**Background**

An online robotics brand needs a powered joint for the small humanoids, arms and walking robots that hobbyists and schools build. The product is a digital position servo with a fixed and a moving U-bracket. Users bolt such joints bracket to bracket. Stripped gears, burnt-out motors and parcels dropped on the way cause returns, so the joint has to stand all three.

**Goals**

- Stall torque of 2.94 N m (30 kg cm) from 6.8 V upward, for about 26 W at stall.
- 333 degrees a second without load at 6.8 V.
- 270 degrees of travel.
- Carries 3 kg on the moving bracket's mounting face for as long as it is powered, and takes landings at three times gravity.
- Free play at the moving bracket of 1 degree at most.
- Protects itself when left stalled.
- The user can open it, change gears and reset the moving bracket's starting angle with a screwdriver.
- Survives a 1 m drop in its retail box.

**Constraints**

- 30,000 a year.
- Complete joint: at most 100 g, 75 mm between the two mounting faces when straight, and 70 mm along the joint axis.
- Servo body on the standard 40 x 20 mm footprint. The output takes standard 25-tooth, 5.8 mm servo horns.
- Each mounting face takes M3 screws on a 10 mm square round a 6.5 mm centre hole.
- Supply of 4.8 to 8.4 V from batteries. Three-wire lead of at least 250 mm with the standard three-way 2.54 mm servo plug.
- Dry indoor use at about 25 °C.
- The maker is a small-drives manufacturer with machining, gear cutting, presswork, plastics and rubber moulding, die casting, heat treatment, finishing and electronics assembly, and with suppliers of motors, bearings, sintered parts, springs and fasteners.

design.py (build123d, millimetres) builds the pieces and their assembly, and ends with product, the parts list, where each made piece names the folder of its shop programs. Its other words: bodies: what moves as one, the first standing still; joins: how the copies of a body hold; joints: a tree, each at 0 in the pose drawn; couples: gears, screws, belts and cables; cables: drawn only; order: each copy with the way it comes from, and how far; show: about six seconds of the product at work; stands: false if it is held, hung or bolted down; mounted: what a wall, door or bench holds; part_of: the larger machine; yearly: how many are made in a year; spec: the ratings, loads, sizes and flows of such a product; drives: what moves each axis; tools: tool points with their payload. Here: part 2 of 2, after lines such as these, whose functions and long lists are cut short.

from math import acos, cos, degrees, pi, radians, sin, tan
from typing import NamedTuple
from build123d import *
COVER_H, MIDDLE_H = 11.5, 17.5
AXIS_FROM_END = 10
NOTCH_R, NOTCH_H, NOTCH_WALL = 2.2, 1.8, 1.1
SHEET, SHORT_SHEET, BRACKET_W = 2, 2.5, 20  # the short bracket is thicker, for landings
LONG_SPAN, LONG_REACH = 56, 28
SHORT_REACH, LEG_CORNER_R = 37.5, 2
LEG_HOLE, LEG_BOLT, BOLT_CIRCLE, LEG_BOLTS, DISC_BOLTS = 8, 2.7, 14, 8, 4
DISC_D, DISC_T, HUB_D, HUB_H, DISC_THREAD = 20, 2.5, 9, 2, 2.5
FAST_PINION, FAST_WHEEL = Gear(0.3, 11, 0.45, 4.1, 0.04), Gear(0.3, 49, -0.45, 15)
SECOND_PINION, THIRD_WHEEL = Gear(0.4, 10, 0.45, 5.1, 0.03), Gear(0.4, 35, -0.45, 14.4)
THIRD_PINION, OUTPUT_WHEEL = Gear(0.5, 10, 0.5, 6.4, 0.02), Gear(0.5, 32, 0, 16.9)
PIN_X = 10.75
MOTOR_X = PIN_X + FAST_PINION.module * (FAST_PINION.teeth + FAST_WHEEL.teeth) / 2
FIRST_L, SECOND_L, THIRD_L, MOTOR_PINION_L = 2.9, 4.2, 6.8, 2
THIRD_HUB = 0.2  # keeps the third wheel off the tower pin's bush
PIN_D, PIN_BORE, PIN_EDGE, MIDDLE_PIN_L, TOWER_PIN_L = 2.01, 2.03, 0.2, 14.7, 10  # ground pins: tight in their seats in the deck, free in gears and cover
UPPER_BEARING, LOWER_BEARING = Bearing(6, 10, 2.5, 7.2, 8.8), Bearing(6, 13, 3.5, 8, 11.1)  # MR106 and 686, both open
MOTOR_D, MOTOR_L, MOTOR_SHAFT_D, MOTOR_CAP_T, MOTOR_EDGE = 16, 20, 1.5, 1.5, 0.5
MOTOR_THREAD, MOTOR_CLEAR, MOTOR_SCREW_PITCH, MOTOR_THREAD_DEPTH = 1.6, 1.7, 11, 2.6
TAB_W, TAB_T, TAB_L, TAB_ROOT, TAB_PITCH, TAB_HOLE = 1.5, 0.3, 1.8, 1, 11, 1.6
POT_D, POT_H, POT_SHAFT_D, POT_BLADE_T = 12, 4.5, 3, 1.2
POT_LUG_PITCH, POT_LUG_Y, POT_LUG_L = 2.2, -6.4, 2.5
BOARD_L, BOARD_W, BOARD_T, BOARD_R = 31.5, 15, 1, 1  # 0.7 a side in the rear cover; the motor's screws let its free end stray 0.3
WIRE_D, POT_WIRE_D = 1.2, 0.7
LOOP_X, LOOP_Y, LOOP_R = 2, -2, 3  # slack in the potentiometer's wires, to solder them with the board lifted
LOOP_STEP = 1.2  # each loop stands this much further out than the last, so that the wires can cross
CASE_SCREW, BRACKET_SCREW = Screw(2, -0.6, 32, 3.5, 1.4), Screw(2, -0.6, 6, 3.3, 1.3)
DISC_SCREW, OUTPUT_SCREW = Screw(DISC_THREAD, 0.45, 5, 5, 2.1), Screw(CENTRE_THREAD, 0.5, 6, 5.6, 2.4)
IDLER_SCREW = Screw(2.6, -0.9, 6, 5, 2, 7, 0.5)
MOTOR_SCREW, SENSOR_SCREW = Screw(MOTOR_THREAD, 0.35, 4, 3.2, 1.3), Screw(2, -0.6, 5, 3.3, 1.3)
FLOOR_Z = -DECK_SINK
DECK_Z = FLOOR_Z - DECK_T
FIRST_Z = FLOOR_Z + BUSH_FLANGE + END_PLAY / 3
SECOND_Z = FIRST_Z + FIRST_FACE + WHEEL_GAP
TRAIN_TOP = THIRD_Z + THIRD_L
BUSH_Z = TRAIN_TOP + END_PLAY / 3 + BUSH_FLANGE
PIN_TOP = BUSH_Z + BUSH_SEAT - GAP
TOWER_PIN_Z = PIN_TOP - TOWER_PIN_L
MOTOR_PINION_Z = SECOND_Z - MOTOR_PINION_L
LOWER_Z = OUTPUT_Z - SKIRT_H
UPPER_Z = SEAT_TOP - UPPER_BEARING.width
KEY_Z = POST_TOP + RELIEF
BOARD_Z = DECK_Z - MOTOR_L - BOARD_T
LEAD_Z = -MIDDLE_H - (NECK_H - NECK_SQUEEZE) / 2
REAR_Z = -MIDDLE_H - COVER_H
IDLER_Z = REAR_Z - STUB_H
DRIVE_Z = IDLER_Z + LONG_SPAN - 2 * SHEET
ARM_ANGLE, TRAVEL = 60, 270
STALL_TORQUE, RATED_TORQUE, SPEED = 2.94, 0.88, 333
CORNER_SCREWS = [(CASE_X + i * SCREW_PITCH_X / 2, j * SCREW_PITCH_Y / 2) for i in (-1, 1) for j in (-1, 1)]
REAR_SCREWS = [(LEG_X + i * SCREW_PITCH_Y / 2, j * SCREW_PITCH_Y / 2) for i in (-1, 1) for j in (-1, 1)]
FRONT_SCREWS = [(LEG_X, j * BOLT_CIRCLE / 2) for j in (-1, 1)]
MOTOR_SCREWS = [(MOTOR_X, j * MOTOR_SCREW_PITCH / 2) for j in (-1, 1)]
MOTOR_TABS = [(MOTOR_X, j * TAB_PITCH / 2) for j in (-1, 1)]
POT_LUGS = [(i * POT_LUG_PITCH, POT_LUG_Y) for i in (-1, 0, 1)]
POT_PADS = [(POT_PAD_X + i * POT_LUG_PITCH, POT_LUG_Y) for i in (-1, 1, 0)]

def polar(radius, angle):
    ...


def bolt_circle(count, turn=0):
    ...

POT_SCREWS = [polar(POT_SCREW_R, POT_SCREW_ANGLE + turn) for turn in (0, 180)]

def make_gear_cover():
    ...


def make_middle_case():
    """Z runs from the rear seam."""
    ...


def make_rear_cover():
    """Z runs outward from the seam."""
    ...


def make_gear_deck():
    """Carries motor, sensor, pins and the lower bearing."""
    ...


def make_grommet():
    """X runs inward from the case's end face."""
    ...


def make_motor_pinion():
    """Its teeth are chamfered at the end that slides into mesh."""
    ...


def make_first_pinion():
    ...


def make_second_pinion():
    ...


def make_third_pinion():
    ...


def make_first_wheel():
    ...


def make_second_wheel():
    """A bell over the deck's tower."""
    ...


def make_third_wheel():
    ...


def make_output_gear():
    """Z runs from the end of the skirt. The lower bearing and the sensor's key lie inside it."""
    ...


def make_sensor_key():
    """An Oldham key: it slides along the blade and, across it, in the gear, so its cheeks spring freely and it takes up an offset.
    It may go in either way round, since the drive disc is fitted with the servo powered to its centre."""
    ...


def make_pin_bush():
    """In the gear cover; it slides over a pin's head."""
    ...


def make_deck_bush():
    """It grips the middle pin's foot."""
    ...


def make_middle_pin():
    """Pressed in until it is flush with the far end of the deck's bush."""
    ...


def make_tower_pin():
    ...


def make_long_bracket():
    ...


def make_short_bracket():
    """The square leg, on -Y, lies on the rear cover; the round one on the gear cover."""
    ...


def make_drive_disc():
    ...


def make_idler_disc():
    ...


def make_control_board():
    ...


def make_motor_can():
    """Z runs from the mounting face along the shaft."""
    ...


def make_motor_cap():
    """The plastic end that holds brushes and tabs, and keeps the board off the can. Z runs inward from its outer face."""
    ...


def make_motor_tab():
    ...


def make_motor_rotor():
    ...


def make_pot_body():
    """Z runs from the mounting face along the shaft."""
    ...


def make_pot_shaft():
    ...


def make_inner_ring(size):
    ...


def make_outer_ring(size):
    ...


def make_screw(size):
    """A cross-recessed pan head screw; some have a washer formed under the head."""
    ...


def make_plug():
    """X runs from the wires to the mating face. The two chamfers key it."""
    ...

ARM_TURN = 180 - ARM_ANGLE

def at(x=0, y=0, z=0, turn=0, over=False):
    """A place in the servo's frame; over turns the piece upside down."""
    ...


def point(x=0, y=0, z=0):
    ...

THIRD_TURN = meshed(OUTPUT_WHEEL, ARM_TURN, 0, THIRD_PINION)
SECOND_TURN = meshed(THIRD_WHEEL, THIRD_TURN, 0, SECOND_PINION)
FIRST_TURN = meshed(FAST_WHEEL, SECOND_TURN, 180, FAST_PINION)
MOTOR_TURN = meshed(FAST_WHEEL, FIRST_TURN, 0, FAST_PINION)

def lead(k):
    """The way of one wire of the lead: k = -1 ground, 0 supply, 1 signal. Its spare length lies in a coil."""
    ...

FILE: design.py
def pot_wire(k):
    """The way of one wire from its lug to its pad: k = 0 ground, 1 wiper, 2 +3V3."""
    lug, pad = Vector(*POT_LUGS[k], DECK_Z - POT_H - POT_LUG_L), Vector(*POT_PADS[k], BOARD_Z + BOARD_T)
    middle, loop_y = (lug + pad) / 2, LOOP_Y + k * LOOP_STEP
    way = [(lug, [1, 0, 0]), ((lug.X + LOOP_X, loop_y, middle.Z + LOOP_R), [0, 0, 1]), ((middle.X + LOOP_X, loop_y + LOOP_R, middle.Z), [1, 0, 0]),
           ((pad.X + LOOP_X, loop_y, middle.Z - LOOP_R), [0, 0, -1]), (pad, [1, 0, 0])]
    return [["case", point(*place), heading] for place, heading in way]


PLUG_AT = Location((*lead(0)[-1][1][:2], 0), (0, 0, 180))

if __name__ == "__main__":
    pin_bush, motor_tab, sensor_screw = make_pin_bush(), make_motor_tab(), make_screw(SENSOR_SCREW)
    case_screw, bracket_screw, disc_screw, motor_screw = map(make_screw, (CASE_SCREW, BRACKET_SCREW, DISC_SCREW, MOTOR_SCREW))
    long_bracket = at(z=(DRIVE_Z + IDLER_Z) / 2, turn=ARM_TURN) * Plane((LONG_REACH, 0, 0), x_dir=(0, 1, 0), z_dir=(-1, 0, 0)).location
    short_bracket = at(z=-MIDDLE_H / 2) * Plane((SHORT_REACH, 0, 0), x_dir=(0, -1, 0), z_dir=(-1, 0, 0)).location
    assembly = Compound(children=[
        at(z=-MIDDLE_H) * make_middle_case(),  # Middle case-1
        at() * make_gear_cover(),  # Gear cover-1
        at(z=-MIDDLE_H, over=True) * make_rear_cover(),  # Rear cover-1
        at() * make_gear_deck(),  # Gear deck-1
        *[at(x, y, COVER_H - NOTCH_H) * case_screw for x, y in CORNER_SCREWS],  # Case screw
        at(PIN_X, 0, FLOOR_Z) * make_deck_bush(),  # Deck bush-1
        *[at(x, 0, BUSH_Z, over=True) * pin_bush for x in (PIN_X, MOTOR_X)],  # Pin bush
        at(PIN_X, 0, PIN_TOP - MIDDLE_PIN_L) * make_middle_pin(),  # Middle pin-1
        at(MOTOR_X, 0, TOWER_PIN_Z) * make_tower_pin(),  # Tower pin-1
        at(MOTOR_X, 0, DECK_Z) * make_motor_can(),  # Motor can-1
        at(MOTOR_X, 0, DECK_Z - MOTOR_L) * make_motor_cap(),  # Motor cap-1
        *[at(x, y, DECK_Z - MOTOR_L + TAB_ROOT) * motor_tab for x, y in MOTOR_TABS],  # Motor tab
        at(MOTOR_X, 0, DECK_Z) * make_motor_rotor(),  # Motor rotor-1
        *[at(x, y, FLOOR_Z) * motor_screw for x, y in MOTOR_SCREWS],  # Motor screw
        at(MOTOR_X, 0, MOTOR_PINION_Z, MOTOR_TURN) * make_motor_pinion(),  # Motor pinion-1
        at(PIN_X, 0, FIRST_Z, FIRST_TURN) * make_first_wheel(),  # First wheel-1
        at(PIN_X, 0, FIRST_Z, FIRST_TURN) * make_first_pinion(),  # First pinion-1
        at(MOTOR_X, 0, SECOND_Z, SECOND_TURN) * make_second_wheel(),  # Second wheel-1
        at(MOTOR_X, 0, TRAIN_TOP - SECOND_L, SECOND_TURN) * make_second_pinion(),  # Second pinion-1
        at(PIN_X, 0, TRAIN_TOP - THIRD_HUB, THIRD_TURN, over=True) * make_third_wheel(),  # Third wheel-1
        at(PIN_X, 0, TRAIN_TOP, THIRD_TURN, over=True) * make_third_pinion(),  # Third pinion-1
        at(z=LOWER_Z, turn=ARM_TURN) * make_output_gear(),  # Output gear-1
        at(z=LOWER_Z) * make_inner_ring(LOWER_BEARING),  # Lower bearing inner ring-1
        at(z=LOWER_Z) * make_outer_ring(LOWER_BEARING),  # Lower bearing outer ring-1
        at(z=UPPER_Z) * make_inner_ring(UPPER_BEARING),  # Bearing inner ring-1
        at(z=UPPER_Z) * make_outer_ring(UPPER_BEARING),  # Bearing outer ring-1
        at(z=KEY_Z, turn=ARM_TURN) * make_sensor_key(),  # Sensor key-1
        at(z=DECK_Z) * make_pot_body(),  # Potentiometer body-1
        at(z=DECK_Z, turn=ARM_TURN) * make_pot_shaft(),  # Potentiometer shaft-1
        *[at(x, y, DECK_Z - POT_H, over=True) * sensor_screw for x, y in POT_SCREWS],  # Sensor screw
        at(z=BOARD_Z) * make_control_board(),  # Control board-1
        at(-AXIS_FROM_END, 0, LEAD_Z) * make_grommet(),  # Grommet-1
        PLUG_AT * make_plug(),  # Plug-1
        short_bracket * make_short_bracket(),  # Short bracket-1
        *[at(x, y, REAR_Z - SHORT_SHEET, 30, over=True) * bracket_screw for x, y in REAR_SCREWS],  # Bracket screw
        *[at(x, y, COVER_H + SHORT_SHEET, 30) * bracket_screw for x, y in FRONT_SCREWS],  # Bracket screw
        at(z=DRIVE_Z, turn=ARM_TURN, over=True) * make_drive_disc(),  # Drive disc-1
        at(z=IDLER_Z, turn=ARM_TURN) * make_idler_disc(),  # Idler disc-1
        long_bracket * make_long_bracket(),  # Long bracket-1
        *[at(x, y, DRIVE_Z + SHEET) * disc_screw for x, y in bolt_circle(DISC_BOLTS, ARM_TURN)],  # Disc screw
        *[at(x, y, IDLER_Z - SHEET, over=True) * disc_screw for x, y in bolt_circle(DISC_BOLTS, ARM_TURN)],  # Disc screw
        at(z=DRIVE_Z) * make_screw(OUTPUT_SCREW),  # Output screw-1
        at(z=IDLER_Z, over=True) * make_screw(IDLER_SCREW),  # Idler screw-1
    ])


def copies(name, first, last):
    return [f"{name}-{k}" for k in range(first, last + 1)]


def thread(male, screw, to_z, x=0, y=0):
    return {"male": male, "d": screw.d, "pitch": screw.pitch, "from": [x, y, 0], "to": [x, y, to_z]}


def made(folder, material, finish, **more):
    return {"folder": folder, "material": material, "finish": finish, **more}


def bought(name, material, finish, grams, **more):
    return {"bought": name, "material": material, "finish": finish, "grams": grams, **more}


def forming_screw(screw, finish, grams):
    name = f"thread-forming {'washer' if screw.washer_d else 'pan'} head screw {screw.d} x {screw.length}, cross recess"
    return bought(name, "steel", finish, grams, threads=[thread(True, screw, -screw.length)])


def metric_screw(screw, **more):
    return {"bought": f"ISO7045 M{screw.d}x{screw.length}", **more}


def hinge(name, body, x, **more):
    return {"name": name, "type": "hinge", "on": "case", "moves": body, "at": point(x), "axis": [1, 0, 0], **more}


def put(names, way, travel):
    return {"put": names if isinstance(names, list) else [names], "from": way, "travel": travel}


FRONT, REAR = [-1, 0, 0], [1, 0, 0]
NYLON, BRASS = "PA6-GF30", "brass C360"
GEAR_STEEL, PIN_STEEL = "case-hardening steel 16MnCr5", "bearing steel 100Cr6"
BLACK, SILVER = "#141416 plastic", "aluminium"
MOTOR = "brushed DC motor 16 x 20, 8.4 V, three poles, plastic end cap, knurled shaft, 1.46 ohm, 2000 rpm a volt, 20 mN m at 4.2 A"
POT = "servo potentiometer 12 mm with two ears, 5k linear, 300 degree track, no stops"
UPPER, LOWER = "ball bearing MR106 6 x 10 x 2.5, static rating 220 N", "open ball bearing 686 6 x 13 x 3.5, static rating 440 N"
DISC_THREADS = [thread(False, DISC_SCREW, DISC_T, x, y) for x, y in bolt_circle(DISC_BOLTS)]

product = {
    "name": "Dual-shaft digital robot servo, 30 kg cm, with U-brackets",
    "yearly": 30000,
    "pieces": {
        "Middle case": made("middle_case", "aluminium 6063-T6", "#0a8fe0 anodised aluminium"),
        "Gear cover": made("gear_cover", NYLON, BLACK),
        "Rear cover": made("rear_cover", NYLON, BLACK),
        "Gear deck": made("gear_deck", NYLON, BLACK),
        "Pin bush": made("pin_bush", BRASS, "brass"),
        "Deck bush": made("deck_bush", BRASS, "brass"),
        "Middle pin": made("middle_pin", PIN_STEEL, "steel"),
        "Tower pin": made("tower_pin", PIN_STEEL, "steel"),
        "Motor pinion": made("motor_pinion", BRASS, "brass"),
        "First wheel": made("first_wheel", BRASS, "brass"),
        "First pinion": made("first_pinion", GEAR_STEEL, "steel"),
        "Second wheel": made("second_wheel", GEAR_STEEL, "steel"),
        "Second pinion": made("second_pinion", GEAR_STEEL, "steel"),
        "Third wheel": made("third_wheel", GEAR_STEEL, "steel"),
        "Third pinion": made("third_pinion", GEAR_STEEL, "steel"),
        "Output gear": made("output_gear", GEAR_STEEL, "steel"),
        "Sensor key": made("sensor_key", "PA6", "white plastic"),
        "Control board": made("control_board", "FR4", "green plastic"),
        "Grommet": made("grommet", "rubber NBR", "black rubber"),
        "Short bracket": made("short_bracket", "aluminium 5052-H32", SILVER),
        "Long bracket": made("long_bracket", "aluminium 5052-H32", SILVER),
        "Drive disc": made("drive_disc", "aluminium 6061-T6", SILVER, threads=DISC_THREADS),
        "Idler disc": made("idler_disc", "aluminium 6061-T6", SILVER, threads=DISC_THREADS),
        "Motor can": bought(MOTOR, "steel", "zinc steel", 10.5, threads=[thread(False, MOTOR_SCREW, -MOTOR_THREAD_DEPTH, 0, y) for _, y in MOTOR_SCREWS]),
        "Motor cap": bought(MOTOR, "PBT-GF30", "white plastic", 0.48),
        "Motor tab": bought(MOTOR, "brass", "brass", 0.01),
        "Motor rotor": bought(MOTOR, "steel", "steel", 6),
        "Potentiometer body": bought(POT, "PBT-GF30", "#2f6b3c plastic", 1),
        "Potentiometer shaft": bought(POT, "brass", "brass", 0.7),
        "Bearing inner ring": bought(UPPER, PIN_STEEL, "steel", 0.2),
        "Bearing outer ring": bought(UPPER, PIN_STEEL, "steel", 0.4),
        "Lower bearing inner ring": bought(LOWER, PIN_STEEL, "steel", 0.6),
        "Lower bearing outer ring": bought(LOWER, PIN_STEEL, "steel", 1.3),
        "Plug": bought("JR servo plug, 3 ways at 2.54, crimped", "PA6", BLACK, 0.5),
        "Case screw": forming_screw(CASE_SCREW, "blackened steel", 0.8),
        "Bracket screw": forming_screw(BRACKET_SCREW, "nickel", 0.2),
        "Sensor screw": forming_screw(SENSOR_SCREW, "nickel", 0.18),
        "Idler screw": forming_screw(IDLER_SCREW, "nickel", 0.6),
        # The metric screws go in with thread-locking compound, which the joins leave out
        "Motor screw": metric_screw(MOTOR_SCREW),
        "Disc screw": metric_screw(DISC_SCREW, finish="nickel"),
        "Output screw": metric_screw(OUTPUT_SCREW, finish="nickel"),
    },
    "bodies": {
        "case": ["Middle case-1"],
        "arm": ["Long bracket-1", "Drive disc-1", "Idler disc-1", *copies("Disc screw", 1, 8), "Output screw-1", "Output gear-1",
                "Lower bearing outer ring-1", "Bearing inner ring-1", "Sensor key-1", "Potentiometer shaft-1"],
        "third gear": ["Third wheel-1", "Third pinion-1"],
        "second gear": ["Second wheel-1", "Second pinion-1"],
        "first gear": ["First wheel-1", "First pinion-1"],
        "rotor": ["Motor rotor-1", "Motor pinion-1"],
    },
    "joins": [
        ["Motor pinion-1", "Motor rotor-1", "press"],
        *[[f"{stage} pinion-1", f"{stage} wheel-1", "press"] for stage in ("First", "Second", "Third")],
        ["Deck bush-1", "Gear deck-1", "press"],
        ["Middle pin-1", "Deck bush-1", "press"],
        *[[bush, "Gear cover-1", "press"] for bush in copies("Pin bush", 1, 2)],
        # As the nylon scatters, the seats of pin and bearings in it range from a push to a light press; shoulders shut each one in
        ["Tower pin-1", "Gear deck-1", "press"],
        ["Lower bearing inner ring-1", "Gear deck-1", "press"],
        ["Lower bearing outer ring-1", "Output gear-1", "press"],
        ["Bearing outer ring-1", "Gear cover-1", "press"],
        *[["Control board-1", tab, "solder"] for tab in copies("Motor tab", 1, 2)],
    ],
    # There is no hard stop: the controller's program sets the travel. The gears run in grease.
    "joints": [
        hinge("J1", "arm", 0, range=[-TRAVEL / 2 - ARM_ANGLE, TRAVEL / 2 - ARM_ANGLE]),
        hinge("third gear", "third gear", PIN_X),
        hinge("second gear", "second gear", MOTOR_X),
        hinge("first gear", "first gear", PIN_X),
        hinge("rotor", "rotor", MOTOR_X),
    ],
    "couples": [
        {"follows": "third gear", "drive": "J1", "ratio": -OUTPUT_WHEEL.teeth / THIRD_PINION.teeth, "between": ["Third pinion-1", "Output gear-1"]},
        {"follows": "second gear", "drive": "third gear", "ratio": -THIRD_WHEEL.teeth / SECOND_PINION.teeth, "between": ["Second pinion-1", "Third wheel-1"]},
        {"follows": "first gear", "drive": "second gear", "ratio": -FAST_WHEEL.teeth / FAST_PINION.teeth, "between": ["First pinion-1", "Second wheel-1"]},
        {"follows": "rotor", "drive": "first gear", "ratio": -FAST_WHEEL.teeth / FAST_PINION.teeth, "between": ["Motor pinion-1", "First wheel-1"]},
    ],
    # Peak: 20 mN m x 222 x 0.66 efficiency at 4.2 A, where the board holds the current on any supply. The speed is that at 6.8 V.
    # The last mesh then carries 390 N: 300 on the lower bearing (static rating 440) and 90 on the upper (220).
    # The middle pin's head bears 300 N on 2.2 of its bush, 70 MPa; the 58 HRC flanks bear 2200 MPa, and 1200 at the rated torque.
    # Rated: 1.26 A, which keeps the middle case at 55 C in a room of 25. At 1.4 A, a third of stall, the hot winding would lose 3.8 W
    # and the case would reach about 62 C (winding about 105).
    "drives": [{"joint": "J1", "by": ["Motor can-1", "Motor rotor-1"], "rated": RATED_TORQUE, "peak": STALL_TORQUE, "speed": SPEED, "brake": False}],
    "tools": [{"on": "Long bracket-1", "at": point(*polar(LONG_REACH, ARM_TURN), (DRIVE_Z + IDLER_Z) / 2), "payload_kg": 3}],
    # Rails: VIN, 4.8 to 8.4 V (two lithium cells) and 4.2 A at most, from the host through the lead's red and brown wires (22 AWG) to the board.
    #        +3V3, 20 mA, from the regulator U2 on VIN, for the controller U1 and the potentiometer.
    # Motor: H-bridge Q1 to Q4 on VIN; U1 drives the low sides, and the high sides through Q5 and Q6. Its tabs are soldered into the board.
    # Protection: U1 reads the motor's current at the shunt R6 and chops it at 4.2 A; after 2 s of stall it falls back to 1.4 A.
    #             By the thermistor R9 beside the can it cuts the current back to keep the case below 55 C, and it lets go at 80 C.
    #             Once the joint stands still, it eases the current as far as friction helps to hold.
    # Potentiometer: three slack wires to RV1. Black (ground) and red (+3V3) go to the outer lugs, the track's ends;
    #                white takes the middle lug, the wiper, to U1's converter.
    # Command: pulses of 0.5 to 2.5 ms over the lead's orange wire, through R5 to U1.
    # It has no holding brake or stop button: the host stops it by cutting VIN.
    "cables": [
        *[{"d": WIRE_D, "finish": f"{colour} plastic", "through": lead(k)} for k, colour in ((-1, "#2b1a14"), (0, "#c8201c"), (1, "#e0501c"))],
        *[{"d": POT_WIRE_D, "finish": f"{colour} plastic", "through": pot_wire(k)} for k, colour in enumerate(("black", "white", "red"))],
    ],
    "order": [
        {"put": ["Gear deck-1"]},
        put("Deck bush-1", FRONT, 10),
        put("Tower pin-1", FRONT, 15),
        {"group": "first gear", "steps": [{"put": ["First wheel-1"]}, put("First pinion-1", FRONT, 5)]},
        put("@first gear", [0, 0, 1], 22),
        put("Middle pin-1", FRONT, 16),
        put(["Potentiometer body-1", "Potentiometer shaft-1"], REAR, 20),
        put(copies("Sensor screw", 1, 2), REAR, 10),
        {"group": "motor", "steps": [{"put": ["Motor can-1", "Motor cap-1", *copies("Motor tab", 1, 2), "Motor rotor-1"]}, put("Motor pinion-1", FRONT, 5)]},
        put("@motor", REAR, 15),
        put(copies("Motor screw", 1, 2), FRONT, 20),
        # The cradle is wiped with heat-sink paste first.
        put("Middle case-1", REAR, 30),
        {"group": "second gear", "steps": [{"put": ["Second wheel-1"]}, put("Second pinion-1", FRONT, 5)]},
        put("@second gear", FRONT, 15),
        # The key goes onto the blade in plain view; the output gear is turned until its socket finds the key.
        put("Sensor key-1", FRONT, 8),
        {"group": "output", "steps": [{"put": ["Output gear-1"]}, put(["Lower bearing inner ring-1", "Lower bearing outer ring-1"], REAR, 6)]},
        put("@output", FRONT, 15),
        {"group": "third gear", "steps": [{"put": ["Third wheel-1"]}, put("Third pinion-1", REAR, 5)]},
        put("@third gear", FRONT, 18),
        {"group": "gear cover", "steps": [{"put": ["Gear cover-1"]}, put(copies("Pin bush", 1, 2), REAR, 14),
                                          put(["Bearing inner ring-1", "Bearing outer ring-1"], REAR, 14)]},
        put("@gear cover", FRONT, 20),
        # The potentiometer's wires and the lead, which carries grommet and plug, are soldered to the board just before it goes on.
        put("Control board-1", REAR, 10),
        put("Grommet-1", REAR, 8),
        put("Plug-1", [0, 1, 0], 20),
        put("Rear cover-1", REAR, 15),
        put(copies("Case screw", 1, 4), FRONT, 42),
        put("Short bracket-1", [0, -1, 0], 25),
        put(copies("Bracket screw", 1, 4), REAR, 12),
        put(copies("Bracket screw", 5, 6), FRONT, 12),
        put("Drive disc-1", FRONT, 8),
        put("Idler disc-1", REAR, 8),
        put("Long bracket-1", [0, *polar(1, ARM_ANGLE)], 30),
        put(copies("Disc screw", 1, 4), FRONT, 10),
        put(copies("Disc screw", 5, 8), REAR, 10),
        put("Output screw-1", FRONT, 12),
        put("Idler screw-1", REAR, 12),
    ],
    "show": [
        {"move": {"J1": TRAVEL / 2 - ARM_ANGLE}, "seconds": 1},
        {"move": {"J1": -ARM_ANGLE}, "seconds": 1.2},
        {"move": {"J1": -TRAVEL / 2 - ARM_ANGLE}, "seconds": 1.2},
        {"move": {"J1": 30}, "seconds": 1.8},
        {"move": {"J1": 0}, "seconds": 0.8},
    ],
    "stands": False,
    "mounted": ["Short bracket-1"],
    "part_of": "robot limb",
    "spec": {"grams": 92, "volts": 8.4, "watts": 26, "loads": [{"joint": "J1", "newton_metres": STALL_TORQUE}]},
}
